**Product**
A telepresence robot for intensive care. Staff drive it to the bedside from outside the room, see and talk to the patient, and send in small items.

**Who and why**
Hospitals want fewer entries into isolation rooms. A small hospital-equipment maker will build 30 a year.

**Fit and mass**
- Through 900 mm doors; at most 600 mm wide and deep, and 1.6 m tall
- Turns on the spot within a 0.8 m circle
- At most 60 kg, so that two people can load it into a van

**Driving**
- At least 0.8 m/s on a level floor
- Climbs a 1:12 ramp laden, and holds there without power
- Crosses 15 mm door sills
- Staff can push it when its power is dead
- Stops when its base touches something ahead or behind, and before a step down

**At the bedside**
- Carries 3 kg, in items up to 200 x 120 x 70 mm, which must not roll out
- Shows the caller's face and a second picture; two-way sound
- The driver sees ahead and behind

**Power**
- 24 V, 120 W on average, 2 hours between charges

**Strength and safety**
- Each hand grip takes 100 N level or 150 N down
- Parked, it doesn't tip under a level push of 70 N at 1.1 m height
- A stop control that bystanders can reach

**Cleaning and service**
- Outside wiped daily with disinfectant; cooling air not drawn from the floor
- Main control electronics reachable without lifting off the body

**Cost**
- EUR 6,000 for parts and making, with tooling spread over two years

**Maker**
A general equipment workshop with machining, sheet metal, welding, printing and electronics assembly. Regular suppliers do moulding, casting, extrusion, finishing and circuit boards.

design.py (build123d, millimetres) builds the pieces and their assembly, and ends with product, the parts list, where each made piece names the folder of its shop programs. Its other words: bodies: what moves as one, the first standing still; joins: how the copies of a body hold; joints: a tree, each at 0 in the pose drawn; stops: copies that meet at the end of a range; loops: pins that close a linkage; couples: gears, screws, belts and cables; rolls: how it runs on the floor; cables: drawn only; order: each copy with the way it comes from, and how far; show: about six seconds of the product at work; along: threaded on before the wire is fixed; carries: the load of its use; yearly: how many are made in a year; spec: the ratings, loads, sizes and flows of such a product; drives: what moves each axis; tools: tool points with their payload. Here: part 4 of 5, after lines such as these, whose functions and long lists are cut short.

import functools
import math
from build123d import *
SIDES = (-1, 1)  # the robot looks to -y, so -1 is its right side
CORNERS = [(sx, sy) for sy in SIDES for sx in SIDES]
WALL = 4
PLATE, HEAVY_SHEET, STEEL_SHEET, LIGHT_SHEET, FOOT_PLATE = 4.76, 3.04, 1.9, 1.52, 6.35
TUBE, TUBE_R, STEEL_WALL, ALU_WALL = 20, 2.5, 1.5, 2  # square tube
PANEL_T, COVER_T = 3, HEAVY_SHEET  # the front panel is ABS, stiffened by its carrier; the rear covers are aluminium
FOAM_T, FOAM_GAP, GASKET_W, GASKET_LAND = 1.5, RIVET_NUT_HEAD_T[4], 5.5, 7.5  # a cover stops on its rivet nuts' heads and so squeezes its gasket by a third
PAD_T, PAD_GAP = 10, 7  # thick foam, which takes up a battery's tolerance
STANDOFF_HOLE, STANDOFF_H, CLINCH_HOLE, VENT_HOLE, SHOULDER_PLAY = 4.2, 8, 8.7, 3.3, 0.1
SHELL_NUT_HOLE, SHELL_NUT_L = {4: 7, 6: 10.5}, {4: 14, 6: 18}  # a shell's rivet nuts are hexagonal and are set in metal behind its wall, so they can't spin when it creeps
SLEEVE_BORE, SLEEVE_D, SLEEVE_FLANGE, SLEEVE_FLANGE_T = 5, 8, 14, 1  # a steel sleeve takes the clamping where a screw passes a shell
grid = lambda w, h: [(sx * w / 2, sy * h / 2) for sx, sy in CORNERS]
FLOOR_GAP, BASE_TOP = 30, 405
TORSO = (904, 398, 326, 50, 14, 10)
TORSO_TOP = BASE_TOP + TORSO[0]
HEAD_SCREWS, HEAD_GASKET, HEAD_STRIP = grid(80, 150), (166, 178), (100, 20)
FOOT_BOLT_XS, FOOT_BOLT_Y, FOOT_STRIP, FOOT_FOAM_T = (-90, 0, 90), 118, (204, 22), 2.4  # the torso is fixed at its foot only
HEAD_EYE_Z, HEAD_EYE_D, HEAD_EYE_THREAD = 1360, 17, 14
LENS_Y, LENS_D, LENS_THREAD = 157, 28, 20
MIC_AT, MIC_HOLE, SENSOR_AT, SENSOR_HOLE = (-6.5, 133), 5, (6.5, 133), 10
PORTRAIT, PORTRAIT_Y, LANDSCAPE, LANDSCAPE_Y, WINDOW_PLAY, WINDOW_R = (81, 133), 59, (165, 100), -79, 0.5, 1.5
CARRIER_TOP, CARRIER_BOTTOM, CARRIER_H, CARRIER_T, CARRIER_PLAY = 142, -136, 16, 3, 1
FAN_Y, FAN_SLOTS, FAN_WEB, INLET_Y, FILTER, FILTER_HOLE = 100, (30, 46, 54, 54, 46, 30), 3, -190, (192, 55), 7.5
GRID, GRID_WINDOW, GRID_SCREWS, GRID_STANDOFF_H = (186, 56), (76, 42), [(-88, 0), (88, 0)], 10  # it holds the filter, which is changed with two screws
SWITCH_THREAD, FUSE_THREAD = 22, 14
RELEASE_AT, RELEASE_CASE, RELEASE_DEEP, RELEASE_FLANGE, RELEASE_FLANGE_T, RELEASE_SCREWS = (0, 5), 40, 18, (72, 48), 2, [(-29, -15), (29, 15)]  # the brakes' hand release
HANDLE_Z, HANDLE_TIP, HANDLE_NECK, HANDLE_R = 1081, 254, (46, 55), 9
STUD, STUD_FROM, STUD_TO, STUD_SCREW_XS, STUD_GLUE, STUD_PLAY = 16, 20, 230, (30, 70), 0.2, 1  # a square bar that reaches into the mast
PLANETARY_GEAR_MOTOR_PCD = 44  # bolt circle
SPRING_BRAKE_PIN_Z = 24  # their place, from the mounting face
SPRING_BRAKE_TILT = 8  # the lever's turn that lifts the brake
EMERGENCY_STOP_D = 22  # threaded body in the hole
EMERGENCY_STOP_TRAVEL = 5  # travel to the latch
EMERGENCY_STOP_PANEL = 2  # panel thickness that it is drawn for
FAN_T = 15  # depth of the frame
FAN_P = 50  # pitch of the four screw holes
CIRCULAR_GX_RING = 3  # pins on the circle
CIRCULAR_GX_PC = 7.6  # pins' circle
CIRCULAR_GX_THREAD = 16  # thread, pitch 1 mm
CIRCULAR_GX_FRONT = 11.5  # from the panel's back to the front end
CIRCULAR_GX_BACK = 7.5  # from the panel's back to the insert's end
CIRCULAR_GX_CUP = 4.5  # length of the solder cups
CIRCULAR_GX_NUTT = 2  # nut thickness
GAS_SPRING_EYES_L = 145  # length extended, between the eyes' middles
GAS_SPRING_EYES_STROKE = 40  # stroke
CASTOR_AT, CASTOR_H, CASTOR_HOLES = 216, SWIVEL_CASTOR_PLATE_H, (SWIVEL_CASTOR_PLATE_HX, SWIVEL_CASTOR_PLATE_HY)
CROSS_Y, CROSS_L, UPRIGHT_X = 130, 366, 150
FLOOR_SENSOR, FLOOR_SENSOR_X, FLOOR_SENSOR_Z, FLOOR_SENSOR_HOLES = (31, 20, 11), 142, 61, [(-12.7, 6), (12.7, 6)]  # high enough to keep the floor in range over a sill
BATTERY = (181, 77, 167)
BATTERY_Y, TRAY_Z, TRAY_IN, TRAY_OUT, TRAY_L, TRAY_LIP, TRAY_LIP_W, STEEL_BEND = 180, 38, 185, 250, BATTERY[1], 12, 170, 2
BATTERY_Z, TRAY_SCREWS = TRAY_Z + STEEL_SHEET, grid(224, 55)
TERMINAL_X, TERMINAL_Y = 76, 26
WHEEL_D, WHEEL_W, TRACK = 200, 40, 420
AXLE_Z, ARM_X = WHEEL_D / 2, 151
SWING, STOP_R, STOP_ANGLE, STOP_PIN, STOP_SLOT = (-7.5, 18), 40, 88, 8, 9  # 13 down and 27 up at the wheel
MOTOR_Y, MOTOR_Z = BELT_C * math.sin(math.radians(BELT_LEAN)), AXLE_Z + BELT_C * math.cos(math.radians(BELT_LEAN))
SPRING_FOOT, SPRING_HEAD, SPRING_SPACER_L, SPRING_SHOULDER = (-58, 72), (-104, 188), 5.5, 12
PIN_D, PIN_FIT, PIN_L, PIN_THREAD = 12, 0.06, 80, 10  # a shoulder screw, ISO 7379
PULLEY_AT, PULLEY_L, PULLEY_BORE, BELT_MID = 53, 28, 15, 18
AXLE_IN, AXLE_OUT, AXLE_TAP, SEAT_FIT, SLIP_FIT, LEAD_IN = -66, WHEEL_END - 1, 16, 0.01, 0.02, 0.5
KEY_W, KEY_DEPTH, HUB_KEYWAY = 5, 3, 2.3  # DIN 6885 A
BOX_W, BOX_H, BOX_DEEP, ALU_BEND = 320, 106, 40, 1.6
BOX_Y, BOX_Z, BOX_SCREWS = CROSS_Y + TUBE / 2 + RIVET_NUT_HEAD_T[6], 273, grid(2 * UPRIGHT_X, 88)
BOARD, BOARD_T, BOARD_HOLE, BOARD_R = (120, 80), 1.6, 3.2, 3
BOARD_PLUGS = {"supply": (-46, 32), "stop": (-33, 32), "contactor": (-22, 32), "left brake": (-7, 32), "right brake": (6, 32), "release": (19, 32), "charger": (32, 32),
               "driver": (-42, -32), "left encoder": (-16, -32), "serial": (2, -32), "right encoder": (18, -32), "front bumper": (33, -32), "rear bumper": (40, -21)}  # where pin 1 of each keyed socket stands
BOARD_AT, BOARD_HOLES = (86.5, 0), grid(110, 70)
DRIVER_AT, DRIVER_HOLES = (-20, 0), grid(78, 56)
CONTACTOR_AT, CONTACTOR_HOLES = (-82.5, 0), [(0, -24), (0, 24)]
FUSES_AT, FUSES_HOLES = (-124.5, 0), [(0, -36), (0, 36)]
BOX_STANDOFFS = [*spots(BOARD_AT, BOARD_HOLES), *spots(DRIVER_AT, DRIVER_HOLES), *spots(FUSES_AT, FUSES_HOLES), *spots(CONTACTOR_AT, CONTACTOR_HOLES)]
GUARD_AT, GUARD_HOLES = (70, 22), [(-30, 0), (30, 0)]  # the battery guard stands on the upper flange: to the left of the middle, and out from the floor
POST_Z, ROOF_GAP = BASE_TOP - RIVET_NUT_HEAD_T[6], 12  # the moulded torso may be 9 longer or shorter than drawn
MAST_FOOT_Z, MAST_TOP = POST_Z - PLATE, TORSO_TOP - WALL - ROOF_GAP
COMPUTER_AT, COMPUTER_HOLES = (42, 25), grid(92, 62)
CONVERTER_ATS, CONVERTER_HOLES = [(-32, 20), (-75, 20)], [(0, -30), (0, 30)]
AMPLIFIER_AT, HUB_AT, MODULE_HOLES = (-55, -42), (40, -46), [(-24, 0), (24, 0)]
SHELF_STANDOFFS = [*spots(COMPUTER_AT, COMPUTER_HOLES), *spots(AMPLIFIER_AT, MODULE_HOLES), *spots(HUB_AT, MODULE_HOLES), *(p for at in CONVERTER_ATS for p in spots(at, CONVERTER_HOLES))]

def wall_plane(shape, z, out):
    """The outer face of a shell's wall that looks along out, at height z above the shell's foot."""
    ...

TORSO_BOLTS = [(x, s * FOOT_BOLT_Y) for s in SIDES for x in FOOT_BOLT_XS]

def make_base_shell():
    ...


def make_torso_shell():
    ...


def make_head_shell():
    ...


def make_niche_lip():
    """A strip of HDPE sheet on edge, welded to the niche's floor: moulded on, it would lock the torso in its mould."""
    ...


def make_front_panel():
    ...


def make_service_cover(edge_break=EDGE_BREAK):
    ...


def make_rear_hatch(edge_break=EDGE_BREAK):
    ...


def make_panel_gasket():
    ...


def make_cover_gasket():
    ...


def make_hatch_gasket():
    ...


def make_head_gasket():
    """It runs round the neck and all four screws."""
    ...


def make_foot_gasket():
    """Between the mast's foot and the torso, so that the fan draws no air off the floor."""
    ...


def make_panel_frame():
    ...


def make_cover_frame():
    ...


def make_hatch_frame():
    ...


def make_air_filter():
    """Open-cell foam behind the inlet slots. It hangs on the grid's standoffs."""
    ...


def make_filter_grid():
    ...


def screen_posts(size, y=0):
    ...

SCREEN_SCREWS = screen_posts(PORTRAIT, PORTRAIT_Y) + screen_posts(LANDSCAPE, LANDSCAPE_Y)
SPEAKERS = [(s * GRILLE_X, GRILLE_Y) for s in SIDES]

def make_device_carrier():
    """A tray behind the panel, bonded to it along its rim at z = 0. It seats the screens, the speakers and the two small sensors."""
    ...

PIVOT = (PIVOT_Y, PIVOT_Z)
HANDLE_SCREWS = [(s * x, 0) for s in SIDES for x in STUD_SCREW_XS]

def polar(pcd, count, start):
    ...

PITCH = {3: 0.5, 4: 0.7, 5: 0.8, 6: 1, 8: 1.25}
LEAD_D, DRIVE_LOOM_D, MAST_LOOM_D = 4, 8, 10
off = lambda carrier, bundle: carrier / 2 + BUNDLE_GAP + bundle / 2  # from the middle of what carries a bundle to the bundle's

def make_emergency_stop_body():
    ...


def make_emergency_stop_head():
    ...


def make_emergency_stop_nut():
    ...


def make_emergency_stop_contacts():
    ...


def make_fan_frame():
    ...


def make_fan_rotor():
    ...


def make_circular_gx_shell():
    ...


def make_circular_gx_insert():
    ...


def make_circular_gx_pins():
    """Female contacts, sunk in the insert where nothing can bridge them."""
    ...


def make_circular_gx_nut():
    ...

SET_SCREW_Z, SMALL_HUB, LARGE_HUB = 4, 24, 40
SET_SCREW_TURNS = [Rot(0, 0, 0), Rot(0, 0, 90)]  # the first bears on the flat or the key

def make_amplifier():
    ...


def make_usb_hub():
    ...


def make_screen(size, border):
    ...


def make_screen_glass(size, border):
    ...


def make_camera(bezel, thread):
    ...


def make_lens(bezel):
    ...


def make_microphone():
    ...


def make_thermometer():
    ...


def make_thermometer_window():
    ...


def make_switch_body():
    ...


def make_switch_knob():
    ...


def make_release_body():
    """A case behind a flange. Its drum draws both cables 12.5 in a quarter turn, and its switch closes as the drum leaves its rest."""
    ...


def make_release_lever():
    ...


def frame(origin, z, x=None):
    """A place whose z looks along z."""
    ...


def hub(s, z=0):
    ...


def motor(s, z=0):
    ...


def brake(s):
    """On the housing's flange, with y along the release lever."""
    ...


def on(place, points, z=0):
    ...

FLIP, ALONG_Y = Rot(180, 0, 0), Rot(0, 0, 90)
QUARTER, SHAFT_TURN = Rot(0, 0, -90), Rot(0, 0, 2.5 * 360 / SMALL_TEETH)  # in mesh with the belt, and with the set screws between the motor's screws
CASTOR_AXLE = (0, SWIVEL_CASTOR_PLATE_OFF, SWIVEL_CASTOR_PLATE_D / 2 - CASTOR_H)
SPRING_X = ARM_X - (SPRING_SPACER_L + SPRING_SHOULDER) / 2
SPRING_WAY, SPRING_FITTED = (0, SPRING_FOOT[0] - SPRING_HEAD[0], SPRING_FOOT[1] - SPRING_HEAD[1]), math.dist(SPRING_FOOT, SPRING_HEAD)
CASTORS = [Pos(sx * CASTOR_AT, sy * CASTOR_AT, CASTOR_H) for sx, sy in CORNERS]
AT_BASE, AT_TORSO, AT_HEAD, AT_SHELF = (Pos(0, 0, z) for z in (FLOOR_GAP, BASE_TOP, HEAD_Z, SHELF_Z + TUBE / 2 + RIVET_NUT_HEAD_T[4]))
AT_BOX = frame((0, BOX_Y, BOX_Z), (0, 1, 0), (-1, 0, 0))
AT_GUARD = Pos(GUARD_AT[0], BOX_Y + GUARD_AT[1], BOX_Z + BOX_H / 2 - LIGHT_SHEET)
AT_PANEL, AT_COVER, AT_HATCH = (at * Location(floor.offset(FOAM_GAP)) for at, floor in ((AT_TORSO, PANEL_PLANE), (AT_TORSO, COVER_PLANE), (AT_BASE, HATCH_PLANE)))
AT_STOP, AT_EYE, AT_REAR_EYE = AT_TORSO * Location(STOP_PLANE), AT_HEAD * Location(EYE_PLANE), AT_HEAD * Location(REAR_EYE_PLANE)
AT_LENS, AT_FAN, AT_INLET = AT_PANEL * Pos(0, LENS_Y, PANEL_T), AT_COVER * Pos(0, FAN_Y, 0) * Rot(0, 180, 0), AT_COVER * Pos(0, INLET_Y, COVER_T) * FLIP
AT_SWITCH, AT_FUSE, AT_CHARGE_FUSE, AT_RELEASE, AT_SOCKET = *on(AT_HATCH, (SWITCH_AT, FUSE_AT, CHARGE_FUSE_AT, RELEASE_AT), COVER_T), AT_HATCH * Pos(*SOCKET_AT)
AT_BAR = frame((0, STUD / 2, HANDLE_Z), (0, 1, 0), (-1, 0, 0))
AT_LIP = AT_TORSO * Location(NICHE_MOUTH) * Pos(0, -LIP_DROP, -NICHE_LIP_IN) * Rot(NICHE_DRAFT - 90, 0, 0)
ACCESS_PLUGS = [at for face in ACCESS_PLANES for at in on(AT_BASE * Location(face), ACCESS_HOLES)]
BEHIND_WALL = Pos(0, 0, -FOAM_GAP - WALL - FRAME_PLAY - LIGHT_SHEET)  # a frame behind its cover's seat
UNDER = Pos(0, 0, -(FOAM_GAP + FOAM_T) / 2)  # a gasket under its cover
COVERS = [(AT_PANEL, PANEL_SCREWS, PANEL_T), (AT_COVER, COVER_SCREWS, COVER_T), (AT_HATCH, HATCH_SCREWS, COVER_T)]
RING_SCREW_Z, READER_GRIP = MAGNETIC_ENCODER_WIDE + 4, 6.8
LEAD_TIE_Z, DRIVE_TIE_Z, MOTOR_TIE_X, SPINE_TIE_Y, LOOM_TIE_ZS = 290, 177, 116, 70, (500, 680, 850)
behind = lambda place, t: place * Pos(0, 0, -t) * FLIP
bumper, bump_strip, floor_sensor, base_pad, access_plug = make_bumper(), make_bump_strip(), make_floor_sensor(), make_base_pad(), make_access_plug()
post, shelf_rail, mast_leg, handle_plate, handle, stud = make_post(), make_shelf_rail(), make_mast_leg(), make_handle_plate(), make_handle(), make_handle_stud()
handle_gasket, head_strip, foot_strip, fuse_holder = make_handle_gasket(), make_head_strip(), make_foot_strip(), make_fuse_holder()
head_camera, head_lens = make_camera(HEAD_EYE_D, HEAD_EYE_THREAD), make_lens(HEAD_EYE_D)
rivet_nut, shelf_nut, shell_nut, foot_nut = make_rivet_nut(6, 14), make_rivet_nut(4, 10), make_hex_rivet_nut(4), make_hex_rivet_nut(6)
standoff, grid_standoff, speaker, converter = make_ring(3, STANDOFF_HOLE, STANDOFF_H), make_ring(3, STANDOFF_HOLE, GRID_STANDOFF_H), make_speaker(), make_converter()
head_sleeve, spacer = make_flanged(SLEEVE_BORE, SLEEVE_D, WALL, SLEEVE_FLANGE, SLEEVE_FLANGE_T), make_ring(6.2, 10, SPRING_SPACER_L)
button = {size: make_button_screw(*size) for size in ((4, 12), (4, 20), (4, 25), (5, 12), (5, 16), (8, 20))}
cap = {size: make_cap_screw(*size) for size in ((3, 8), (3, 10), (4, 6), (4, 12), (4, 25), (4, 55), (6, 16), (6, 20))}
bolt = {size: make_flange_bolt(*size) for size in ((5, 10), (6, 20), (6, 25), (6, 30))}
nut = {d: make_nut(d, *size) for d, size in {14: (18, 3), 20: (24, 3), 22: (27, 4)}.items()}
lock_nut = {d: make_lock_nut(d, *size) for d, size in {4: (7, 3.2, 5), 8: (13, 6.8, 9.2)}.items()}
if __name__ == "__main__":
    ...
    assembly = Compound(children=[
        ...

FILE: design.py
        AT_SHELF * Pos(*AMPLIFIER_AT, STANDOFF_H) * make_amplifier(),  # Amplifier-1
        AT_SHELF * Pos(*HUB_AT, STANDOFF_H) * make_usb_hub(),  # USB hub-1

        AT_BASE * make_base_shell(),  # Base shell-1
        AT_TORSO * make_torso_shell(),  # Torso shell-1
        AT_LIP * make_niche_lip(),  # Niche lip-1
        AT_HEAD * make_head_shell(),  # Head shell-1
        AT_HEAD * UNDER * make_head_gasket(),  # Head gasket-1

        *[at * shell_nut for place, screws, _ in COVERS for at in on(place, screws, -FOAM_GAP)] + [at * FLIP * shell_nut for at in on(AT_HEAD, HEAD_SCREWS)],  # Shell nut
        AT_PANEL * BEHIND_WALL * make_panel_frame(),  # Panel frame-1
        AT_COVER * BEHIND_WALL * make_cover_frame(),  # Cover frame-1
        AT_HATCH * BEHIND_WALL * make_hatch_frame(),  # Hatch frame-1
        *[AT_HEAD * Pos(0, y, WALL) * head_strip for _, y in HEAD_SCREWS[::2]],  # Head strip
        *[AT_TORSO * Pos(0, s * FOOT_BOLT_Y, WALL) * foot_strip for s in SIDES],  # Foot strip
        *[at * FLIP * foot_nut for at in on(AT_TORSO, TORSO_BOLTS)],  # Foot nut
        Pos(0, 0, (POST_Z + BASE_TOP - FOOT_FOAM_T) / 2) * make_foot_gasket(),  # Foot gasket-1
        *[at * FLIP * bolt[6, 25] for at in on(Pos(), TORSO_BOLTS, MAST_FOOT_Z)],  # Torso bolt
        *[at * FLIP * head_sleeve for at in on(Pos(), HEAD_SCREWS, TORSO_TOP - WALL)],  # Head sleeve
        *[at * FLIP * cap[4, 25] for at in on(Pos(), HEAD_SCREWS, TORSO_TOP - WALL - SLEEVE_FLANGE_T)],  # Head screw
        *[at * access_plug for at in ACCESS_PLUGS],  # Access plug
        *[frame((0, 0, HANDLE_Z), (s, 0, 0), (0, s, 0)) * handle for s in SIDES],  # Handle
        *[AT_TORSO * Location(wall_plane(TORSO, HANDLE_Z - BASE_TOP, (s, 0)).offset(FOAM_GAP)) * UNDER * handle_gasket for s in SIDES],  # Handle gasket
        *[frame((0, 0, HANDLE_Z), (0, 1, 0), (s, 0, 0)) * stud for s in SIDES],  # Handle stud
        *[at * bolt[6, 20] for at in on(AT_BAR, HANDLE_SCREWS, FOOT_PLATE)],  # Handle screw
        *[at * button[4, 20] for place, screws, t in COVERS for at in on(place, screws, t)],  # Cover screw
        AT_EYE * head_camera,  # Head camera-1
        AT_EYE * head_lens,  # Head lens-1
        AT_REAR_EYE * head_camera,  # Head camera-2
        AT_REAR_EYE * head_lens,  # Head lens-2
        AT_STOP * make_emergency_stop_body(),  # Stop button-1
        AT_STOP * make_emergency_stop_head(),  # Stop button head-1
        AT_STOP * Pos(0, 0, EMERGENCY_STOP_PANEL - WALL) * make_emergency_stop_nut(),  # Stop button nut-1
        AT_STOP * make_emergency_stop_contacts(),  # Stop button contacts-1

        AT_PANEL * make_front_panel(),  # Front panel-1
        AT_PANEL * UNDER * make_panel_gasket(),  # Panel gasket-1
        AT_PANEL * make_device_carrier(),  # Device carrier-1
        AT_PANEL * Pos(0, PORTRAIT_Y) * make_screen(PORTRAIT, 1),  # Portrait screen-1
        AT_PANEL * Pos(0, PORTRAIT_Y) * make_screen_glass(PORTRAIT, 1),  # Portrait glass-1
        AT_PANEL * Pos(0, LANDSCAPE_Y) * make_screen(LANDSCAPE, 5),  # Landscape screen-1
        AT_PANEL * Pos(0, LANDSCAPE_Y) * make_screen_glass(LANDSCAPE, 5),  # Landscape glass-1
        *[at * FLIP * cap[3, 8] for at in on(AT_PANEL, SCREEN_SCREWS, -CARRIER_H)],  # Screen screw
        *[at * speaker for at in on(AT_PANEL, SPEAKERS)],  # Speaker
        AT_PANEL * Pos(*MIC_AT) * make_microphone(),  # Microphone-1
        AT_PANEL * Pos(*SENSOR_AT) * make_thermometer(),  # Thermometer-1
        AT_PANEL * Pos(*SENSOR_AT) * make_thermometer_window(),  # Thermometer window-1
        AT_LENS * make_camera(LENS_D, LENS_THREAD),  # Call camera-1
        AT_LENS * make_lens(LENS_D),  # Call lens-1

        AT_COVER * make_service_cover(),  # Service cover-1
        AT_COVER * UNDER * make_cover_gasket(),  # Cover gasket-1
        AT_FAN * make_fan_frame(),  # Fan-1
        AT_FAN * make_fan_rotor(),  # Fan rotor-1
        *[at * FLIP * button[4, 25] for at in on(AT_FAN, grid(FAN_P, FAN_P), -COVER_T)],  # Fan screw
        *[at * lock_nut[4] for at in on(AT_FAN, grid(FAN_P, FAN_P), FAN_T)],  # Fan nut
        AT_COVER * Pos(0, INLET_Y, -PAD_T) * make_air_filter(),  # Air filter-1
        *[at * grid_standoff for at in on(AT_INLET, GRID_SCREWS)],  # Grid standoff
        AT_INLET * Pos(0, 0, GRID_STANDOFF_H) * make_filter_grid(),  # Filter grid-1
        *[at * cap[3, 8] for at in on(AT_INLET, GRID_SCREWS, GRID_STANDOFF_H + LIGHT_SHEET)],  # Grid screw
        AT_HATCH * make_rear_hatch(),  # Rear hatch-1
        AT_HATCH * UNDER * make_hatch_gasket(),  # Hatch gasket-1
        AT_SWITCH * make_switch_body(),  # Main switch-1
        AT_SWITCH * make_switch_knob(),  # Main switch knob-1
        AT_FUSE * fuse_holder,  # Main fuse-1
        AT_CHARGE_FUSE * fuse_holder,  # Charge fuse-1
        AT_RELEASE * make_release_body(),  # Brake release-1
        AT_RELEASE * make_release_lever(),  # Brake release lever-1
        *[at * button[4, 12] for at in on(AT_RELEASE, RELEASE_SCREWS, RELEASE_FLANGE_T)],  # Release screw
        *[behind(at, COVER_T) * lock_nut[4] for at in on(AT_RELEASE, RELEASE_SCREWS)],  # Release nut
        AT_SOCKET * make_circular_gx_shell(),  # Charging socket-1
        AT_SOCKET * make_circular_gx_insert(),  # Charging socket insert-1
        AT_SOCKET * make_circular_gx_pins(),  # Charging socket pins-1
        AT_SOCKET * Pos(0, 0, COVER_T - CIRCULAR_GX_NUTT) * make_circular_gx_nut(),  # Charging socket nut-1
        *[at * nut[14] for at in (behind(AT_EYE, WALL), behind(AT_REAR_EYE, WALL), behind(AT_FUSE, COVER_T), behind(AT_CHARGE_FUSE, COVER_T))],  # Panel nut M14
        behind(AT_LENS, PANEL_T) * nut[20],  # Panel nut M20-1
        behind(AT_SWITCH, COVER_T) * nut[22],  # Panel nut M22-1
    ])


# ================================================================ The product
def made(material, finish, *names):
    return {name: {"folder": name.lower().replace(" ", "_"), "material": material, "finish": finish} for name in names}


def unit(name, material, finish, grams, *threads, **more):
    return {"bought": name, "material": material, "finish": finish, "grams": grams, **({"threads": list(threads)} if threads else {}), **more}


def thread(male, d, start, stop, pitch=None):
    return {"male": male, "d": d, "pitch": pitch or PITCH[d], "from": list(start), "to": list(stop)}


def neck(d, pitch):
    return thread(True, d, (0, 0, 0), (0, 0, -12), pitch)


def panel_nut(d, pitch, high):
    return unit(f"panel nut M{d} x {pitch}", "brass", "nickel", 4, thread(False, d, (0, 0, 0), (0, 0, high), pitch))


def flange_bolt(d, length, threaded, grams):
    return unit(f"hex flange bolt M{d} x {length}, class 8.8, zinc plated, DIN 6921", "steel, class 8.8", "zinc steel", grams, thread(True, d, (0, 0, threaded - length), (0, 0, -length)))


def posts(size):
    return [thread(False, 3, (x, y, CARRIER_T - CARRIER_H), (x, y, CARRIER_T - CARRIER_H + 6.5)) for x, y in screen_posts(size)]


def set_screw_holes(hub, *depths):
    return [thread(False, 5, point(turn, 0, -r, SET_SCREW_Z), point(turn, 0, -hub / 2, SET_SCREW_Z)) for turn, r in zip(SET_SCREW_TURNS, depths)]


def copies(name, count, group=1):
    """The copies of the group-th set of count."""
    return [f"{name}-{(group - 1) * count + k + 1}" for k in range(count)]


def put(names, way=None, travel=40, **more):
    return {"put": [names] if isinstance(names, str) else names, **({"from": [round(v, 5) for v in way], "travel": travel} if way else {}), **more}


def out_of(place, sense=1):
    return tuple(Plane(place).z_dir * sense)


def point(place, x=0, y=0, z=0):
    return [round(v, 3) for v in (place * Pos(x, y, z)).position]


ABOVE, BELOW = (0, 0, 1), (0, 0, -1)
HANDS = [(1, -1, "right"), (2, 1, "left")]
CASTOR_NAMES = ["front right", "front left", "rear right", "rear left"]
CASTOR, MOTOR, BRAKE = "swivel castor, top plate 77 x 67, 75 x 25 polyurethane, offset 24, 75 kg", "planetary gear motor 56 mm, 24 V, 230 rpm, 1.6 N m", "spring-applied brake 4.5 N m with hand release, 24 V, bore 14, 87 x 42.3, flange"
ENCODER, GAS_SPRING, WHEEL = "magnetic encoder ring and reader 32, bore 12, 12800 steps", "gas spring with eyes 6/15, stroke 40, length 145, 95 N", "drive wheel 200 x 40, non-marking polyurethane on aluminium, bore 15, keyway"
SMALL_SCREEN, LARGE_SCREEN = "6-inch LCD module, 5 V 2 W", "7-inch LCD touch module, 5 V 3 W"
HEAD_CAMERA, CALL_CAMERA, THERMOMETER = "USB camera M14, wide angle, 5 V 1 W", "USB camera M20, 110 degrees, 5 V 1.5 W", "infrared thermometer sensor TO-39, 5 V"
STOP, SWITCH, FAN = "emergency stop button 22 mm, 40 mm head, twist release, 2 NC", "rotary main switch 22 mm, on-off, 24 V 25 A", "axial fan 60 x 60 x 15, 12 V, 28 m3/h"
SOCKET = "GX aviation connector, 16 mm panel socket, 3 female contacts, 125 V, 7 A"
RELEASE = "panel lever for two Bowden cables, quarter turn, 12.5 mm stroke, with detent and signal switch"
# Screws that go into tapped holes get thread-locking compound, which isn't drawn; those in the shells' nuts get none
STANDARD = {"Castor screw": "ISO7380 M8x20", "Castor nut": "ISO7040 M8", "Tray screw": "ISO4762 M4x6", "Housing screw": "ISO7380 M5x16", "Bearing inner ring": "BEARING 6003", "Bearing outer ring": "BEARING 6003",
            "Brake screw": "ISO4762 M4x55", "Ring set screw": "ISO4026 M3x5", "Reader screw": "ISO4762 M3x10", "Motor screw": "ISO7380 M5x12",
            "Motor pulley set screw": "ISO4026 M5x6", "Wheel pulley set screw": "ISO4026 M5x10", "Wheel screw": "ISO4762 M6x20", "Box screw": "ISO4762 M6x16", "Standoff": "STANDOFF M3x8",
            "Board screw": "ISO4762 M3x8", "Mast nut": "CLINCH M6", "Shelf screw": "ISO4762 M4x12", "Head screw": "ISO4762 M4x25", "Strap screw": "ISO4762 M4x6", "Sensor screw": "ISO4762 M3x10",
            "Grid standoff": "STANDOFF M3x10", "Grid screw": "ISO4762 M3x8", "Release screw": "ISO7380 M4x12", "Release nut": "ISO10511 M4",
            "Screen screw": "ISO4762 M3x8", "Fan screw": "ISO7380 M4x25", "Fan nut": "ISO10511 M4"}

PIECES = {
    **made("HDPE", "white plastic", "Base shell", "Torso shell", "Head shell", "Niche lip"),
    **made("ABS", "white plastic", "Front panel"),
    **made("aluminium 5052-H32", "white paint", "Service cover", "Rear hatch"),
    **made("PA12", "white paint", "Handle"),
    **made("PA12", "black plastic", "Device carrier"),
    **made("foam", "black foam", "Panel gasket", "Cover gasket", "Hatch gasket", "Head gasket", "Foot gasket", "Strap pad", "Base pad", "Air filter"),
    **made("foam", "white foam", "Handle gasket"),
    **made("mild steel S235", "dark grey paint", "Cross tube", "Spine", "Front upright", "Rear upright", "Side rail", "Top rail", "Castor pad", "Inner lug", "Spring lug"),
    **made("structural steel S355", "dark grey paint", "Outer lug"),
    **made("structural steel S355", "zinc steel", "Swing arm"),
    **made("mild steel S235", "zinc steel", "Pivot tube", "Battery tray", "Battery strap", "Bumper", "Reader plate", "Wheel cap"),
    **made("steel C45", "blackened steel", "Axle"),
    **made("aluminium 6061-T6", "aluminium", "Bearing housing", "Motor plate", "Handle stud", "Mast foot", "Mast leg", "Handle plate", "Handle bar", "Mast cap", "Post", "Shelf rail"),
    **made("aluminium 5052-H32", "aluminium", "Control box", "Shelf", "Panel frame", "Cover frame", "Hatch frame", "Head strip", "Foot strip", "Filter grid"),
    **made("FR4", "green", "Controller board"),
    **{name: {"bought": size} for name, size in STANDARD.items()},
    "Cover screw": {"bought": "ISO7380 M4x20", "finish": "blackened steel"},
    "Bumper bolt": flange_bolt(5, 10, 8.4, 4.2), "Motor plate bolt": flange_bolt(5, 10, 8.4, 4.2),
    "Handle screw": flange_bolt(6, 20, 18, 8.9), "Torso bolt": flange_bolt(6, 25, 18, 9.8), "Mast bolt": flange_bolt(6, 30, 18, 11.1),
    **{name: unit(f"serrated flange nut M{d}, class 8, zinc plated, DIN 6923", "zinc steel", "zinc steel", grams, thread(False, d, (0, 0, 0), (0, 0, d), PITCH.get(d, 1.5)))
       for name, d, grams in (("Eye nut", 5, 1.8), ("Stop nut", 6, 3.3), ("Pivot nut", PIN_THREAD, 11.5))},
    **{name: unit(f"cable tie 3.6 x {length}, nylon, 180 N", "pa66", "black plastic", 0.005 * length, flexible=True) for name, length in (("Lead tie", 140), ("Spine tie", 140), ("Drive tie", 140), ("Loom tie", 140), ("Motor tie", 300))},
    "Shelf nut": unit("blind rivet nut M4, flat head, sheet 0.5-3, steel", "zinc steel", "zinc steel", 1.4, thread(False, 4, (0, 0, -5.5), (0, 0, -10))),
    "Shell nut": unit("hexagonal blind rivet nut M4, flat head, sheet 4.5-6.5, steel", "zinc steel", "zinc steel", 2.1, thread(False, 4, (0, 0, -9), (0, 0, -SHELL_NUT_L[4]))),
    "Foot nut": unit("hexagonal blind rivet nut M6, flat head, sheet 4.5-6.5, steel", "zinc steel", "zinc steel", 5.8, thread(False, 6, (0, 0, -11), (0, 0, -SHELL_NUT_L[6]))),
    "Head sleeve": unit("flanged compression limiter 5 x 8 x 4, flange 14, knurled, steel", "zinc steel", "zinc steel", 2),
    "Mast sleeve": unit("spacer sleeve 8 x 11 x 20, bare steel", "mild steel S235", "dark grey paint", 7),
    "Access plug": unit("snap-in hole plug 20 for walls of 3.2 to 4.8", "polyethylene", "white plastic", 1, flexible=True),
    "Loom grommet": unit("rubber grommet 16 x 10 for plate of 5", "rubber", "black rubber", 2, flexible=True),
    "Tube plug": unit("tube end plug or cap, plug for tube 20 x 20 x 1-2", "polyethylene", "black plastic", 1.8),
    "Rivet nut": unit("blind rivet nut M6, flat head, sheet 0.5-3, steel", "zinc steel", "zinc steel", 4.3, thread(False, 6, (0, 0, -7.5), (0, 0, -14))),
    "Castor plate": unit(CASTOR, "zinc steel", "zinc steel", 153),
    "Castor fork": unit(CASTOR, "zinc steel", "zinc steel", 194),
    "Castor wheel": unit(CASTOR, "rubber", "grey", 87),
    "Battery": unit("sealed lead-acid battery 12 V 18 Ah, 181 x 77 x 167", "ABS", "black plastic", 5000),
    "Pivot bush": unit("flanged plain bush 12 x 14 x 12, flange 20, plastic", "filled pa6 with solid lubricant", "dark grey plastic", 0.9),
    "Pivot screw": unit("shoulder screw 12 x 80, M10, ISO 7379, 12.9", "alloy steel 12.9", "blackened steel", 93, thread(True, PIN_THREAD, (0, 0, -3), (0, 0, -16), 1.5)),
    "Axle circlip": unit("shaft circlip DIN 471 14 x 1, groove 13.4 x 1.1", "spring steel", "blackened steel", 0.6, flexible=True),
    "Bore circlip": unit("bore circlip DIN 472 35 x 1.5, groove 37 x 1.6", "spring steel", "blackened steel", 3.5, flexible=True),
    "Stop screw": unit("shoulder screw 8 x 10, M6, ISO 7379, 12.9", "alloy steel 12.9", "blackened steel", 11, thread(True, 6, (0, 0, -3), (0, 0, -11))),
    "Eye screw": unit("shoulder screw 6 x 12, M5, ISO 7379, 12.9", "alloy steel 12.9", "blackened steel", 6.3, thread(True, 5, (0, 0, -2.4), (0, 0, -9.5))),
    "Eye spacer": unit("spacer sleeve 6.2 x 10 x 5.5, nylon", "pa6", "white plastic", 0.3),
    "Gas spring tube": unit(GAS_SPRING, "mild steel S235", "black paint", 45),
    "Gas spring rod": unit(GAS_SPRING, "steel C35", "chrome", 23),
    "Brake key": unit("parallel key DIN 6885 A 5 x 5 x 12", "steel C45", "steel", 2.1),
    "Drive key": unit("parallel key DIN 6885 A 5 x 5 x 25", "steel C45", "steel", 4.7),
    "Brake body": unit(BRAKE, "mild steel S235", "zinc steel", 876),
    "Brake armature": unit(BRAKE, "mild steel S235", "nitrided grey steel", 207),
    "Brake lever": unit(BRAKE, "mild steel S235", "zinc steel", 47),
    "Cable adjuster": unit("Bowden cable adjuster M6 with lock nut", "zinc steel", "zinc steel", 7, thread(True, 6, (0, 0, 0), (0, 0, -PLATE))),
    "Brake rotor": unit(BRAKE, "steel hub, aluminium disc with linings", "black linings", 80),
    "Encoder ring": unit(ENCODER, "mild steel S235", "black magnetic rim on steel", 70, *[thread(False, 3, (11 * x, 11 * y, RING_SCREW_Z), (6 * x, 6 * y, RING_SCREW_Z)) for x, y in ((1, 0), (0, 1))]),
    "Encoder reader": unit(ENCODER, "zinc die casting", "zinc", 32),
    "Motor": unit(MOTOR, "zinc steel", "grey zinc steel", 900),
    "Gearbox": unit(MOTOR, "steel and zinc", "steel", 650, *[thread(False, 5, (x, y, 0), (x, y, -10)) for x, y in polar(PLANETARY_GEAR_MOTOR_PCD, 4, 45)]),
    "Motor shaft": unit(MOTOR, "steel C45", "steel", 35),
    "Motor pulley": unit("timing pulley HTD 5M, 16 teeth, 15 mm belt, bore 12", "aluminium 6061", "aluminium", 24, *set_screw_holes(SMALL_HUB, 6, 6)),
    "Wheel pulley": unit("timing pulley HTD 5M, 40 teeth, 15 mm belt, bore 15, keyway", "aluminium 6061", "aluminium", 176, *set_screw_holes(LARGE_HUB, PULLEY_BORE / 2 + HUB_KEYWAY, PULLEY_BORE / 2)),
    "Belt": unit("timing belt round-tooth 5 mm, 15 wide, endless, 375 long, 75 teeth", "rubber", "black rubber", 19, flexible=True),
    "Wheel centre": unit(WHEEL, "aluminium", "aluminium", 610),
    "Tyre": unit(WHEEL, "polyurethane", "grey rubber", 390),
    "Bump strip": unit("self-adhesive bump switch strip 450 x 12 x 4, opening contact, 5 V", "rubber", "black rubber", 25),
    "Floor sensor": unit("reflex light sensor 31 x 20 x 11, 20 to 120 mm, 5 V, closed over a floor", "pbt", "black plastic", 10,
                         *[thread(False, 3, (x, y, 0), (x, y, FLOOR_SENSOR[2])) for x, y in FLOOR_SENSOR_HOLES]),
    "Battery guard": unit("low-voltage cut-off module 24 V, 25 A, off under 22 V, on over 24 V", "FR4", "black plastic", 45),
    "Motor driver": unit("dual DC motor driver module, 24 V, 2 x 10 A, current limit and sensing", "FR4", "red", 75),
    "Converter 12 V": unit("DC converter module 24 V to 12 V, 5 A", "aluminium", "aluminium", 90),
    "Converter 5 V": unit("DC converter module 24 V to 5 V, 5 A", "aluminium", "aluminium", 90),
    "Fuse block": unit("blade fuse block, 4 ways with return bar, 32 V, fuses 5, 15, 3 and 3 A", "pa6", "black plastic", 85),
    "Contactor": unit("power relay with foot, 24 V coil, 1 NO, 40 A", "pa6", "black plastic", 45),
    "Computer": unit("single-board computer with radio, two display outputs and heat sink, 12 V 15 W", "FR4", "green", 140),
    "Amplifier": unit("stereo amplifier module 2 x 3 W with microphone input, 5 V", "FR4", "blue", 20),
    "USB hub": unit("USB hub module, 4 ports, 5 V", "FR4", "blue", 25),
    "Head camera": unit(HEAD_CAMERA, "aluminium", "black paint", 18, neck(HEAD_EYE_THREAD, 1)),
    "Head lens": unit(HEAD_CAMERA, "glass", "#0a0a0c plastic", 1),
    "Call camera": unit(CALL_CAMERA, "aluminium", "black paint", 35, neck(LENS_THREAD, 1)),
    "Call lens": unit(CALL_CAMERA, "glass", "#0a0a0c plastic", 2),
    "Portrait screen": unit(SMALL_SCREEN, "steel", "black paint", 110, *posts(PORTRAIT)),
    "Portrait glass": unit(SMALL_SCREEN, "glass", "#262a24 plastic", 28),
    "Landscape screen": unit(LARGE_SCREEN, "steel", "#3a3b38 paint", 220, *posts(LANDSCAPE)),
    "Landscape glass": unit(LARGE_SCREEN, "glass", "#1b1b1d plastic", 38),
    "Speaker": unit("small loudspeaker 36 x 5.5, 4 ohm, 2 W", "zinc steel", "black paint", 12),
    "Microphone": unit("electret microphone 4 mm in a rubber sleeve 6 x 6", "rubber", "black rubber", 0.5),
    "Thermometer": unit(THERMOMETER, "steel", "nickel", 1.5),
    "Thermometer window": unit(THERMOMETER, "glass", "black plastic", 0.02),
    "Stop button": unit(STOP, "pa6", "yellow plastic", 14, neck(EMERGENCY_STOP_D, 1.5)),
    "Stop button nut": unit(STOP, "pa6", "grey plastic", 4, thread(False, EMERGENCY_STOP_D, (0, 0, -8), (0, 0, -2), 1.5)),
    "Stop button contacts": unit(STOP, "pa6", "grey plastic", 28),
    "Stop button head": unit(STOP, "pa6", "red plastic", 14),
    "Brake release": unit(RELEASE, "pa6", "black plastic", 70),
    "Brake release lever": unit(RELEASE, "pa6", "yellow plastic", 14),
    "Main switch": unit(SWITCH, "pa6", "grey plastic", 38, neck(SWITCH_THREAD, 1.5)),
    "Main switch knob": unit(SWITCH, "pa6", "black plastic", 6),
    "Main fuse": unit("panel fuse holder 6.3 x 32 with fuse 20 A", "pbt", "black plastic", 14, neck(FUSE_THREAD, 1)),
    "Charge fuse": unit("panel fuse holder 6.3 x 32 with fuse 5 A", "pbt", "black plastic", 14, neck(FUSE_THREAD, 1)),
    "Charging socket": unit(SOCKET, "zinc alloy, nickel plated", "nickel", 9.6, thread(True, CIRCULAR_GX_THREAD, (0, 0, 0), (0, 0, CIRCULAR_GX_FRONT), 1)),
    "Charging socket insert": unit(SOCKET, "phenolic", "black plastic", 2.6),
    "Charging socket pins": unit(SOCKET, "brass, silver plated", "brass", 2),
    "Charging socket nut": unit(SOCKET, "brass, nickel plated", "nickel", 1.4, thread(False, CIRCULAR_GX_THREAD, (0, 0, 2), (0, 0, 4), 1)),
    "Fan": unit(FAN, "pbt, glass-filled", "black plastic", 24),
    "Fan rotor": unit(FAN, "pbt, glass-filled", "dark grey plastic", 17),
    "Panel nut M14": panel_nut(14, 1, 3), "Panel nut M20": panel_nut(20, 1, 3), "Panel nut M22": panel_nut(22, 1.5, 4),
}
PIECES["Axle"]["threads"] = [thread(False, 6, (0, 0, AXLE_OUT), (0, 0, AXLE_OUT - AXLE_TAP))]
PIECES["Handle stud"]["threads"] = [thread(False, 6, (x, 0, STUD / 2), (x, 0, -STUD / 2)) for x in STUD_SCREW_XS]

# The brakes' armatures lift 0.2 and the fan's rotor turns, each inside its bought unit: neither is a joint here
BODIES, JOINTS, JOINS = {"frame": [], "stop button": ["Stop button head-1"], "brake release": ["Brake release lever-1"], "main switch": ["Main switch knob-1"]}, [], []
for k, s, side in HANDS:
    own = lambda *names, count=1: [c for name in names for c in copies(name, count, k)]
    BODIES |= {
        f"{side} arm": own("Swing arm", "Pivot tube", "Stop screw", "Stop nut", "Bearing housing", "Bore circlip", "Brake body", "Brake armature", "Reader plate", "Cable adjuster", "Encoder reader")
        + own("Motor plate", "Gearbox", "Motor", "Motor tie", "Belt")
        + own("Pivot bush", "Bearing outer ring", "Reader screw", "Motor plate bolt", count=2) + own("Brake screw", count=3) + own("Housing screw", "Motor screw", count=4)
        + [f"{name}-{2 * k - 1}" for name in ("Eye spacer", "Eye screw", "Eye nut")],
        f"{side} wheel": own("Axle", "Brake key", "Brake rotor", "Axle circlip", "Encoder ring", "Wheel pulley", "Wheel centre", "Tyre", "Wheel cap", "Wheel screw")
        + own("Drive key", "Bearing inner ring", "Ring set screw", "Wheel pulley set screw", count=2),
        f"{side} motor shaft": own("Motor shaft", "Motor pulley") + own("Motor pulley set screw", count=2),
        f"{side} spring tube": own("Gas spring tube"), f"{side} spring rod": own("Gas spring rod"), f"{side} brake lever": own("Brake lever")}
    JOINTS += [
        {"name": f"{side} suspension", "type": "hinge", "on": "frame", "moves": f"{side} arm", "at": [s * ARM_X, *PIVOT], "axis": [1, 0, 0], "range": list(SWING),
         "holds_by": "load"},  # the gas spring presses the wheel on the floor; it drops where a sill or a ramp lifts the castors
        {"name": f"{side} wheel", "type": "hinge", "on": f"{side} arm", "moves": f"{side} wheel", "at": [s * TRACK / 2, 0, AXLE_Z], "axis": [1, 0, 0]},
        {"name": f"{side} motor", "type": "hinge", "on": f"{side} arm", "moves": f"{side} motor shaft", "at": [s * ARM_X, MOTOR_Y, MOTOR_Z], "axis": [1, 0, 0]},
        {"name": f"{side} brake lever", "type": "hinge", "on": f"{side} arm", "moves": f"{side} brake lever", "at": point(brake(s), z=SPRING_BRAKE_PIN_Z),
         "axis": out_of(brake(s) * Rot(0, 90, 0)), "range": [0, SPRING_BRAKE_TILT]},
        {"name": f"{side} spring eye", "type": "hinge", "on": "frame", "moves": f"{side} spring tube", "at": [s * SPRING_X, *SPRING_HEAD], "axis": [1, 0, 0]},
        {"name": f"{side} spring stroke", "type": "slide", "on": f"{side} spring tube", "moves": f"{side} spring rod", "at": [s * SPRING_X, *SPRING_FOOT], "axis": SPRING_WAY,
         "range": [round(length - SPRING_FITTED, 1) for length in (GAS_SPRING_EYES_L - GAS_SPRING_EYES_STROKE, GAS_SPRING_EYES_L)]}]
    JOINS += [[f"Pivot tube-{k}", f"Swing arm-{k}", "weld"], [f"Axle circlip-{k}", f"Axle-{k}", "snap"], [f"Bore circlip-{k}", f"Bearing housing-{k}", "snap"],
              *[[c, f"Pivot tube-{k}", "press"] for c in own("Pivot bush", count=2)],
              *[[c, f"Axle-{k}", "press"] for c in own("Bearing inner ring", "Drive key", count=2) + own("Brake key")],
              [f"Handle stud-{k}", f"Handle-{k}", "glue"], [f"Handle gasket-{k}", f"Handle-{k}", "glue"], [f"Bump strip-{k}", f"Bumper-{k}", "glue"],
              # MIG fillets on the steel chassis, TIG on the aluminium mast
              ["Spine-1", f"Cross tube-{k}", "weld"], [f"Inner lug-{k}", "Cross tube-1", "weld"], [f"Outer lug-{k}", "Cross tube-1", "weld"],
              [f"Spring lug-{k}", f"Front upright-{k}", "weld"], *[[f"Top rail-{k}", c, "weld"] for c in copies("Side rail", 2)],
              ["Handle bar-1", f"Handle plate-{k}", "weld"], [f"Strap pad-{k}", f"Battery strap-{k}", "glue"], [f"Base pad-{k}", f"Side rail-{k}", "glue"],
              *[[f"Rivet nut-{n - k}", f"Rear upright-{k}", "crimp"] for n in (3, 5)], *[[c, f"Shelf rail-{k}", "crimp"] for c in own("Shelf nut", count=2)],
              *[[c, part, "crimp"] for c in own("Foot nut", count=3) for part in (f"Foot strip-{k}", "Torso shell-1")],
              [f"Grid standoff-{k}", "Service cover-1", "press"], [f"Spine tie-{k}", "Spine-1", "tie"],
              [f"Drive tie-{k}", f"Rear upright-{k}", "tie"], [f"Motor tie-{k}", f"Gearbox-{k}", "tie"], [f"Speaker-{k}", "Device carrier-1", "glue"]]
for n, ((sx, sy), castor, name) in enumerate(zip(CORNERS, CASTORS, CASTOR_NAMES), 1):
    i, j = SIDES.index(sx) + 1, SIDES.index(sy) + 1
    upright = f"{'Front' if sy < 0 else 'Rear'} upright-{i}"
    BODIES |= {f"{name} fork": [f"Castor fork-{n}"], f"{name} castor wheel": [f"Castor wheel-{n}"]}
    JOINTS += [{"name": f"{name} swivel", "type": "hinge", "on": "frame", "moves": f"{name} fork", "at": point(castor), "axis": [0, 0, 1]},
               {"name": f"{name} castor wheel", "type": "hinge", "on": f"{name} fork", "moves": f"{name} castor wheel", "at": point(castor, *CASTOR_AXLE), "axis": [1, 0, 0]}]
    JOINS += [[f"Castor pad-{n}", f"Cross tube-{j}", "weld"], [f"Tube plug-{n}", f"Cross tube-{j}", "press"], [f"Post-{n}", "Mast cap-1", "weld"], [f"Lead tie-{n}", upright, "tie"],
              *[[upright, c, "weld"] for c in (f"Cross tube-{j}", f"Side rail-{i}")],
              *[[f"Post-{n}", c, "weld"] for c in ("Mast foot-1", f"Shelf rail-{j}", f"Handle plate-{i}")], [f"Mast leg-{n}", "Mast foot-1", "weld"], [f"Mast nut-{n}", f"Mast leg-{n}", "press"],
              [f"Mast sleeve-{n}", upright, "weld"], [f"Head sleeve-{n}", "Torso shell-1", "press"], [f"Access plug-{n}", "Base shell-1", "snap"]]
JOINTS += [{"name": "stop button", "type": "slide", "on": "frame", "moves": "stop button", "at": point(AT_STOP), "axis": out_of(AT_STOP, -1), "range": [0, EMERGENCY_STOP_TRAVEL]},  # its twist to release is left off
           {"name": "main switch", "type": "hinge", "on": "frame", "moves": "main switch", "at": point(AT_SWITCH), "axis": out_of(AT_SWITCH), "range": [0, 90]},
           {"name": "brake release", "type": "hinge", "on": "frame", "moves": "brake release", "at": point(AT_RELEASE), "axis": out_of(AT_RELEASE, -1), "range": [0, 90],
            "holds_by": ["Brake release-1", "Brake release lever-1"]}]

IN_BOX, ON_FLANGE, ON_SHELF = slice(0, len(BOX_STANDOFFS)), slice(len(BOX_STANDOFFS), -len(SHELF_STANDOFFS)), slice(-len(SHELF_STANDOFFS), None)
STANDOFFS, BOARD_SCREWS = (copies(name, len(BOX_STANDOFFS + GUARD_HOLES + SHELF_STANDOFFS)) for name in ("Standoff", "Board screw"))
SHELL_NUTS, COVER_SCREW_COPIES = copies("Shell nut", 22), copies("Cover screw", 18)
OF_PANEL, OF_COVER, OF_HATCH, OF_HEAD = slice(0, 4), slice(4, 12), slice(12, 18), slice(18, 22)
# The gaps round the screens are filled with silicone, and the cameras and switches have their own sealing rings: none is drawn
JOINS += [*[[c, "Control box-1", "press"] for c in STANDOFFS[IN_BOX] + STANDOFFS[ON_FLANGE]], *[[c, "Shelf-1", "press"] for c in STANDOFFS[ON_SHELF]], *[[c, "Post-3", "tie"] for c in copies("Loom tie", 3)],
          *[[c, part, "crimp"] for which, *parts in ((OF_PANEL, "Panel frame-1", "Torso shell-1"), (OF_COVER, "Cover frame-1", "Torso shell-1"), (OF_HATCH, "Hatch frame-1", "Base shell-1"))
            for c in SHELL_NUTS[which] for part in parts],
          *[[c, part, "crimp"] for n, c in enumerate(SHELL_NUTS[OF_HEAD]) for part in (f"Head strip-{n // 2 + 1}", "Head shell-1")],
          *[[c, "Device carrier-1", "glue"] for c in ("Front panel-1", "Microphone-1", "Thermometer-1")], ["Loom grommet-1", "Mast foot-1", "snap"], ["Niche lip-1", "Torso shell-1", "weld"],
          *[["Charging socket insert-1", c, "press"] for c in ("Charging socket-1", "Charging socket pins-1")]]


def within(names, *moves):
    return {"put": names, "path": [[round(v, 3) for v in move] for move in moves]}


def drive_steps(k, s):
    """One drive, built on the bench and hung into the chassis from below."""
    outside, inside = (s, 0, 0), (-s, 0, 0)
    own = lambda *names, count=1: [c for name in names for c in copies(name, count, k)]
    bearing = lambda n: [f"Bearing inner ring-{n}", f"Bearing outer ring-{n}"]
    eyes = lambda name: own(name, count=2)
    set_screws = lambda name, place, travel: [put(c, out_of(place * turn * Rot(90, 0, 0)), travel) for c, turn in zip(own(name, count=2), SET_SCREW_TURNS)]
    return [
        {"group": f"axle {k}", "steps": [put(own("Axle")), put(bearing(2 * k - 1), inside, 90), put(bearing(2 * k), outside, 100)]},
        {"group": f"hub {k}", "steps": [put(own("Bearing housing")), put(f"@axle {k}", outside, 120), put(own("Bore circlip"), outside, 90)]},
        {"group": f"drive {k}", "steps": [
            put(own("Swing arm")), put(own("Pivot tube"), inside), put(f"Pivot bush-{2 * k - 1}", inside), put(f"Pivot bush-{2 * k}", outside),
            put(f"@hub {k}", inside, 90), put(own("Housing screw", count=4), outside), put(own("Brake key") + own("Drive key", count=2), BELOW, 10),
            put(own("Brake body", "Brake armature", "Brake rotor", "Brake lever"), inside, 70), put(own("Axle circlip"), inside, 50), put(own("Reader plate"), inside), put(own("Brake screw", count=3), inside, 60),
            put(own("Cable adjuster"), inside), put(own("Encoder ring", "Encoder reader"), inside), put(own("Reader screw", count=2), inside), *set_screws("Ring set screw", hub(s), 40),
            put(own("Motor plate"), outside), put(own("Motor plate bolt", count=2), outside), put(own("Gearbox", "Motor", "Motor shaft"), inside), put(own("Motor screw", count=4), outside),
            put(own("Motor pulley"), outside), *set_screws("Motor pulley set screw", motor(s) * SHAFT_TURN, 10), put(own("Wheel pulley"), outside, 80), *set_screws("Wheel pulley set screw", hub(s), 15),
            put(own("Belt"), in_place="wound"),  # with the motor swung in by 16, a loop of 374 passes both flanges, and the belt has 375
            put(own("Motor tie"), in_place="tied")]},
        within([f"@drive {k}"], (0, 0, -75), (s * 8, 0, 0), (0, 0, -300)),
        put(own("Pivot screw"), outside, 100), put(own("Pivot nut"), inside, 14), put(own("Stop screw"), outside, 25), put(own("Stop nut"), inside, 10),
        put(eyes("Eye spacer"), inside, 20), put(own("Gas spring tube", "Gas spring rod"), inside, 20), put(eyes("Eye screw"), inside, 25), put(eyes("Eye nut"), outside, 10),
        put(own("Wheel centre", "Tyre"), outside, 60), put(own("Wheel cap"), outside), put(own("Wheel screw"), outside)]


FORWARD, BACKWARD, HATCH_OUT = out_of(AT_PANEL), out_of(AT_COVER), out_of(AT_HATCH)
against = lambda way: tuple(-v for v in way)
MAST_STEPS = [
    put("Mast cap-1"), put(copies("Post", 4), BELOW), put(copies("Shelf rail", 2), BELOW), put("Mast foot-1", BELOW), put(copies("Mast leg", 4), BELOW),
    *[put(f"Handle plate-{k}", (s, 0, 0)) for k, s, _ in HANDS], put("Handle bar-1", ABOVE, 60), put(copies("Shelf nut", 4), ABOVE, 15),
    *[put(copies("Mast nut", 4)[k - 1::2], (-s, 0, 0), 10) for k, s, _ in HANDS], put("Loom grommet-1", ABOVE, 15),
    {"group": "shelf", "steps": [put("Shelf-1"), put(STANDOFFS[ON_SHELF], BELOW, 10),
                                 put([f"{name}-1" for name in ("Computer", "Amplifier", "USB hub", "Converter 12 V", "Converter 5 V")], ABOVE), put(BOARD_SCREWS[ON_SHELF], ABOVE)]},
    within(["@shelf"], (0, 0, 5), (0, 200, 0)), within(copies("Shelf screw", 4), (0, 0, 60), (0, 360, 0)), put(copies("Loom tie", 3), in_place="tied")]

HEAD_STEPS = [
    put("Head shell-1"), *[within([f"Head strip-{k}"], (0, s * HEAD_SCREWS[0][1], 0), (0, 0, -60)) for k, s, _ in HANDS], put(SHELL_NUTS[OF_HEAD], BELOW, 20),
    *[step for k, s, at in ((1, -1, AT_EYE), (2, 1, AT_REAR_EYE))
      for step in (put([f"Head camera-{k}", f"Head lens-{k}"], out_of(at)), within([f"Panel nut M14-{k}"], Vector(out_of(at)) * -35, (0, -s * 135, 0), (0, 0, -120)))]]
TORSO_STEPS = [  # frames, strips and the head's screws go in through the open foot
    put("Torso shell-1"), within(["Niche lip-1"], (0, 0, 20), (0, -80, 0)), within(["Panel frame-1"], (0, 100, 0), (0, 0, -920)), within(["Cover frame-1"], (0, -120, 0), (0, 0, -760)),
    *[within([f"Foot strip-{k}"], (0, -s * 60, 0), (0, 0, -40)) for k, s, _ in HANDS],
    put(SHELL_NUTS[OF_PANEL], FORWARD, 30), put(SHELL_NUTS[OF_COVER], BACKWARD, 20), put(copies("Foot nut", 6), BELOW, 25), put(copies("Head sleeve", 4), BELOW, 920),
    put(["Stop button-1", "Stop button head-1"], BACKWARD, 60), *[within([f"Stop button {part}-1"], Vector(BACKWARD) * -20, (0, -400, 0)) for part in ("nut", "contacts")],
    {"group": "head", "steps": HEAD_STEPS}, put("Head gasket-1", ABOVE), put("@head", ABOVE), put(copies("Head screw", 4), BELOW, 940)]
TOWER_STEPS = [
    *MAST_STEPS, put("Foot gasket-1", ABOVE, 920), {"group": "torso", "steps": TORSO_STEPS}, put("@torso", ABOVE, 920), put(copies("Torso bolt", 6), BELOW, 80),
    *[step for k, s, _ in HANDS for step in ({"group": f"handle {k}", "steps": [put(f"Handle-{k}"), put(f"Handle stud-{k}", (-s, 0, 0), 70), put(f"Handle gasket-{k}", (-s, 0, 0), 170)]},
                                             put(f"@handle {k}", (s, 0, 0), 170))],
    put(copies("Handle screw", 4), (0, 1, 0), 200),  # through the service opening
    {"group": "panel", "steps": [
        put("Device carrier-1"), put(["Speaker-1", "Speaker-2", "Microphone-1"], FORWARD), put(["Thermometer-1", "Thermometer window-1"], FORWARD),
        put(["Portrait screen-1", "Portrait glass-1"], FORWARD), put(["Landscape screen-1", "Landscape glass-1"], FORWARD), put(copies("Screen screw", 8), against(FORWARD)),
        put("Front panel-1", FORWARD), put(["Call camera-1", "Call lens-1"], FORWARD), put("Panel nut M20-1", against(FORWARD))]},
    put("Panel gasket-1", FORWARD), put("@panel", FORWARD, 60), put(COVER_SCREW_COPIES[OF_PANEL], FORWARD),
    {"group": "cover", "steps": [put("Service cover-1"), put(copies("Grid standoff", 2), BACKWARD, 15), put(["Fan-1", "Fan rotor-1"], against(BACKWARD)), put(copies("Fan screw", 4), BACKWARD),
                                 put(copies("Fan nut", 4), against(BACKWARD)), put("Air filter-1", against(BACKWARD)), put("Filter grid-1", against(BACKWARD)), put(copies("Grid screw", 2), against(BACKWARD))]},
    put("Cover gasket-1", BACKWARD), put("@cover", BACKWARD), put(COVER_SCREW_COPIES[OF_COVER], BACKWARD)]


def end_steps(k, s):
    """The battery and the bumper at one end. Both go in while the chassis stands on its wheels."""
    return [within([f"Battery-{k}"], (0, 0, TRAY_LIP), (0, s * 120, 0)),
            {"group": f"strap {k}", "steps": [put(f"Battery strap-{k}"), put(f"Strap pad-{k}", BELOW, 120)]}, put(f"@strap {k}", ABOVE, 120), put(copies("Strap screw", 2, k), ABOVE, 15),
            {"group": f"bumper {k}", "steps": [put(f"Bumper-{k}"), put(copies("Floor sensor", 2, k), (0, -s, 0)), put(copies("Sensor screw", 4, k), (0, s, 0)), put(f"Bump strip-{k}", (0, s, 0))]},
            put(f"@bumper {k}", (0, s, 0)), put(copies("Bumper bolt", 4, k), ABOVE, 15)]


ORDER = [
    # The chassis is welded in a jig and coated, and then gets its nuts, castors and trays
    put("Spine-1"), put(copies("Cross tube", 2), ABOVE), put(copies("Castor pad", 4), BELOW), put(copies("Inner lug", 2) + copies("Outer lug", 2), (0, 1, 0)),
    put(copies("Front upright", 2) + copies("Rear upright", 2), ABOVE), put(copies("Spring lug", 2), (0, 1, 0)), put(copies("Side rail", 2), ABOVE), put(copies("Top rail", 2), ABOVE),
    *[put(copies("Mast sleeve", 4)[k - 1::2], (s, 0, 0), 25) for k, s, _ in HANDS],
    put(copies("Rivet nut", 4), out_of(AT_BOX), 20), put(copies("Base pad", 2), ABOVE), *[put([f"Tube plug-{k}", f"Tube plug-{k + 2}"], (s, 0, 0)) for k, s, _ in HANDS],
    *[put([f"Castor {part}-{n}" for part in ("plate", "fork", "wheel")], BELOW) for n in range(1, 5)],
    *[within(copies("Castor screw", 16)[k - 1::2], (0, 0, -25), (s * 10, 0, 0), (0, 0, -CASTOR_H)) for k, s, _ in HANDS], put(copies("Castor nut", 16), ABOVE, 15),
    put(copies("Battery tray", 2), BELOW, 70), put(copies("Tray screw", 8), BELOW, 15),
    *[step for k, s, _ in HANDS for step in drive_steps(k, s)], *[step for k, s, _ in HANDS for step in end_steps(k, s)],
    {"group": "control box", "steps": [
        put("Control box-1"), put(STANDOFFS[IN_BOX], out_of(AT_BOX, -1), 10), put(STANDOFFS[ON_FLANGE], BELOW, 10), put("Battery guard-1", ABOVE), put(BOARD_SCREWS[ON_FLANGE], ABOVE),
        put([f"{name}-1" for name in ("Controller board", "Motor driver", "Fuse block", "Contactor")], out_of(AT_BOX), 50), put(BOARD_SCREWS[IN_BOX], out_of(AT_BOX), 50)]},
    put("@control box", out_of(AT_BOX), 100), put(copies("Box screw", 4), out_of(AT_BOX), 50), put(copies("Lead tie", 4) + copies("Spine tie", 2) + copies("Drive tie", 2), in_place="tied"),
    {"group": "base shell", "steps": [put("Base shell-1"), within(["Hatch frame-1"], (0, -100, 0), (0, 0, -340)), put(SHELL_NUTS[OF_HATCH], HATCH_OUT, 20)]}, put("@base shell", ABOVE, 380),
    # The tower is built and tried on the bench, where it stands on its legs
    {"group": "tower", "steps": TOWER_STEPS}, put("@tower", ABOVE, 80),
    *[put(copies("Mast bolt", 4)[k - 1::2], (s, 0, 0), 150) for k, s, _ in HANDS], *[put(f"Access plug-{n}", out_of(at), 10) for n, at in enumerate(ACCESS_PLUGS, 1)],
    {"group": "hatch", "steps": [put("Rear hatch-1"), put(["Main switch-1", "Main switch knob-1"], HATCH_OUT), put(["Main fuse-1", "Charge fuse-1"], HATCH_OUT, 50),
                                 put(["Charging socket-1", "Charging socket insert-1", "Charging socket pins-1"], against(HATCH_OUT)), put("Charging socket nut-1", HATCH_OUT),
                                 put(["Panel nut M22-1", "Panel nut M14-3", "Panel nut M14-4"], against(HATCH_OUT)),
                                 put(["Brake release-1", "Brake release lever-1"], HATCH_OUT), put(copies("Release screw", 2), HATCH_OUT), put(copies("Release nut", 2), against(HATCH_OUT))]},
    put("Hatch gasket-1", HATCH_OUT), put("@hatch", HATCH_OUT, 60), put(COVER_SCREW_COPIES[OF_HATCH], HATCH_OUT)]


# ================================================================ Harness
BEND_RADIUS = 3.4  # in cable diameters
RED, BLACK, GREY = "red rubber", "black rubber", "grey rubber"
CORES = [(1.2, RED), (-1.2, BLACK)]  # of a pair, side by side


def laid(d, body, *corners):
    """The points of a cable that runs straight between corners and turns each on its bend radius; a corner's fourth number is the diameter that sets the bend in a loom."""
    ways = [(Vector(*b[:3]) - Vector(*a[:3])).normalized() for a, b in zip(corners, corners[1:])]
    points = [(Vector(*corners[0][:3]), ways[0])]
    for corner, before, after in zip(corners[1:], ways, ways[1:]):
        reach = BEND_RADIUS * max([d, *corner[3:]]) * math.tan(math.radians(before.get_angle(after)) / 2)
        points += [(Vector(*corner[:3]) - before * reach, before), (Vector(*corner[:3]) + after * reach, after)]
    return [[body, [round(v, 2) for v in at], [round(v, 3) for v in way]] for at, way in points + [(Vector(*corners[-1][:3]), ways[-1])]]


def cable(d, finish, *corners, then=()):
    """A cable on the frame; then: the body and the corners that it reaches in a free loop."""
    return {"d": d, "finish": finish, "through": laid(d, "frame", *corners) + (laid(d, *then) if then else [])}


def in_loom(thickest, shift, *corners):
    """The corners of one cable of a loom. It starts shift away from the loom's middle, and keeps its place as the loom turns."""
    corners, shift = [Vector(*c) for c in corners], Vector(*shift)
    ways = [(b - a).normalized() for a, b in zip(corners, corners[1:])]
    points = [corners[0] + shift]
    for corner, before, after in zip(corners[1:], ways, ways[1:]):
        mitred = shift - before * (shift.dot(before + after) / before.dot(before + after))
        points.append(corner + mitred)
        shift = mitred - after * mitred.dot(after)
    return [(*at, thickest) for at in points + [corners[-1] + shift]]


def terminal(place, unit_at):
    return lambda x, y, z: point(place, unit_at[0] + x, unit_at[1] + y, STANDOFF_H + BOARD_T + z)


def riser(at, z):
    """From a terminal on the shelf straight up to the height z."""
    return [at, (at[0], at[1], z)]


def bridge(start, finish, z):
    return riser(start, z) + riser(finish, z)[::-1]


def lane(n, start, *turns, finish=None):
    """From a terminal in the control box straight back into the n-th lane behind it, along that through turns (x, z), and in again to another terminal."""
    y = BOX_Y + BOX_DEEP + 5 * n
    return [start, *[(x, y, z) for x, z in (start[::2], *turns)], *([(finish[0], y, finish[2]), finish] if finish else [])]


def behind_panel(x, y, z):
    """The end of a cable that reaches a device of the panel from behind."""
    return [point(AT_PANEL, x, y, z - 35), point(AT_PANEL, x, y, z)]


SHELF_DECK = point(AT_SHELF, z=STANDOFF_H + BOARD_T)[2]
driver, fuses, contactor = (terminal(AT_BOX, at) for at in (DRIVER_AT, FUSES_AT, CONTACTOR_AT))
guard = terminal(AT_GUARD, (0, 0))
computer, amplifier, usb_hub, converter_12, converter_5 = (terminal(AT_SHELF, at) for at in (COMPUTER_AT, AMPLIFIER_AT, HUB_AT, *CONVERTER_ATS))
plug = lambda name: terminal(AT_BOX, BOARD_AT)(*BOARD_PLUGS[name], 0)
socket_pin = lambda n, z: point(AT_SOCKET, *polar(CIRCULAR_GX_PC + 1.6, CIRCULAR_GX_RING, 150)[n], z - CIRCULAR_GX_BACK - CIRCULAR_GX_CUP)
pole = lambda sx, sy, out=6: (sx * (TERMINAL_X + out), sy * (BATTERY_Y + TERMINAL_Y), BATTERY_Z + BATTERY[2] - 7)
LEAD_X, LEAD_OVER, LEAD_OUT = UPRIGHT_X + off(TUBE, LEAD_D), 315, 110
UNDER_BOX, OVER_BOX, SIDE_TERMINAL = BOX_Z - BOX_H / 2 - 11, BOX_Z + BOX_H / 2 + 26, -32
BESIDE_TRAY, UNDER_PAD, ON_SPINE = 102, 86, off(TUBE, LEAD_D)
LOOP_W, LOOP_DROP, LOOP_TOP = 32, 75, 378  # hatch and service cover are wired before they are screwed on, so their leads have service loops


def battery_lead(sx, sy):
    """From a battery's pole out past its strap, and up the nearest upright."""
    return [pole(sx, sy), pole(sx, sy, LEAD_OUT), *[(sx * LEAD_X, sy * CROSS_Y, z) for z in (LEAD_TIE_Z - 50, LEAD_OVER)]]


def service_loop(start, wide):
    """The first three corners of a hanging U: from start down, and across by wide."""
    x, y, z = start
    return [start, (x, y, z - LOOP_DROP), (x + wide, y, z - LOOP_DROP)]


BOWDEN_D, BOWDEN_WIRE, BOWDEN_BEND = 5, 1.5, 12  # a sheath bends like a cable of 12
DRUM_R, DRUM_LEAD = 9, 20  # where a wire hooks into the release's drum, and how far it is wound on at rest
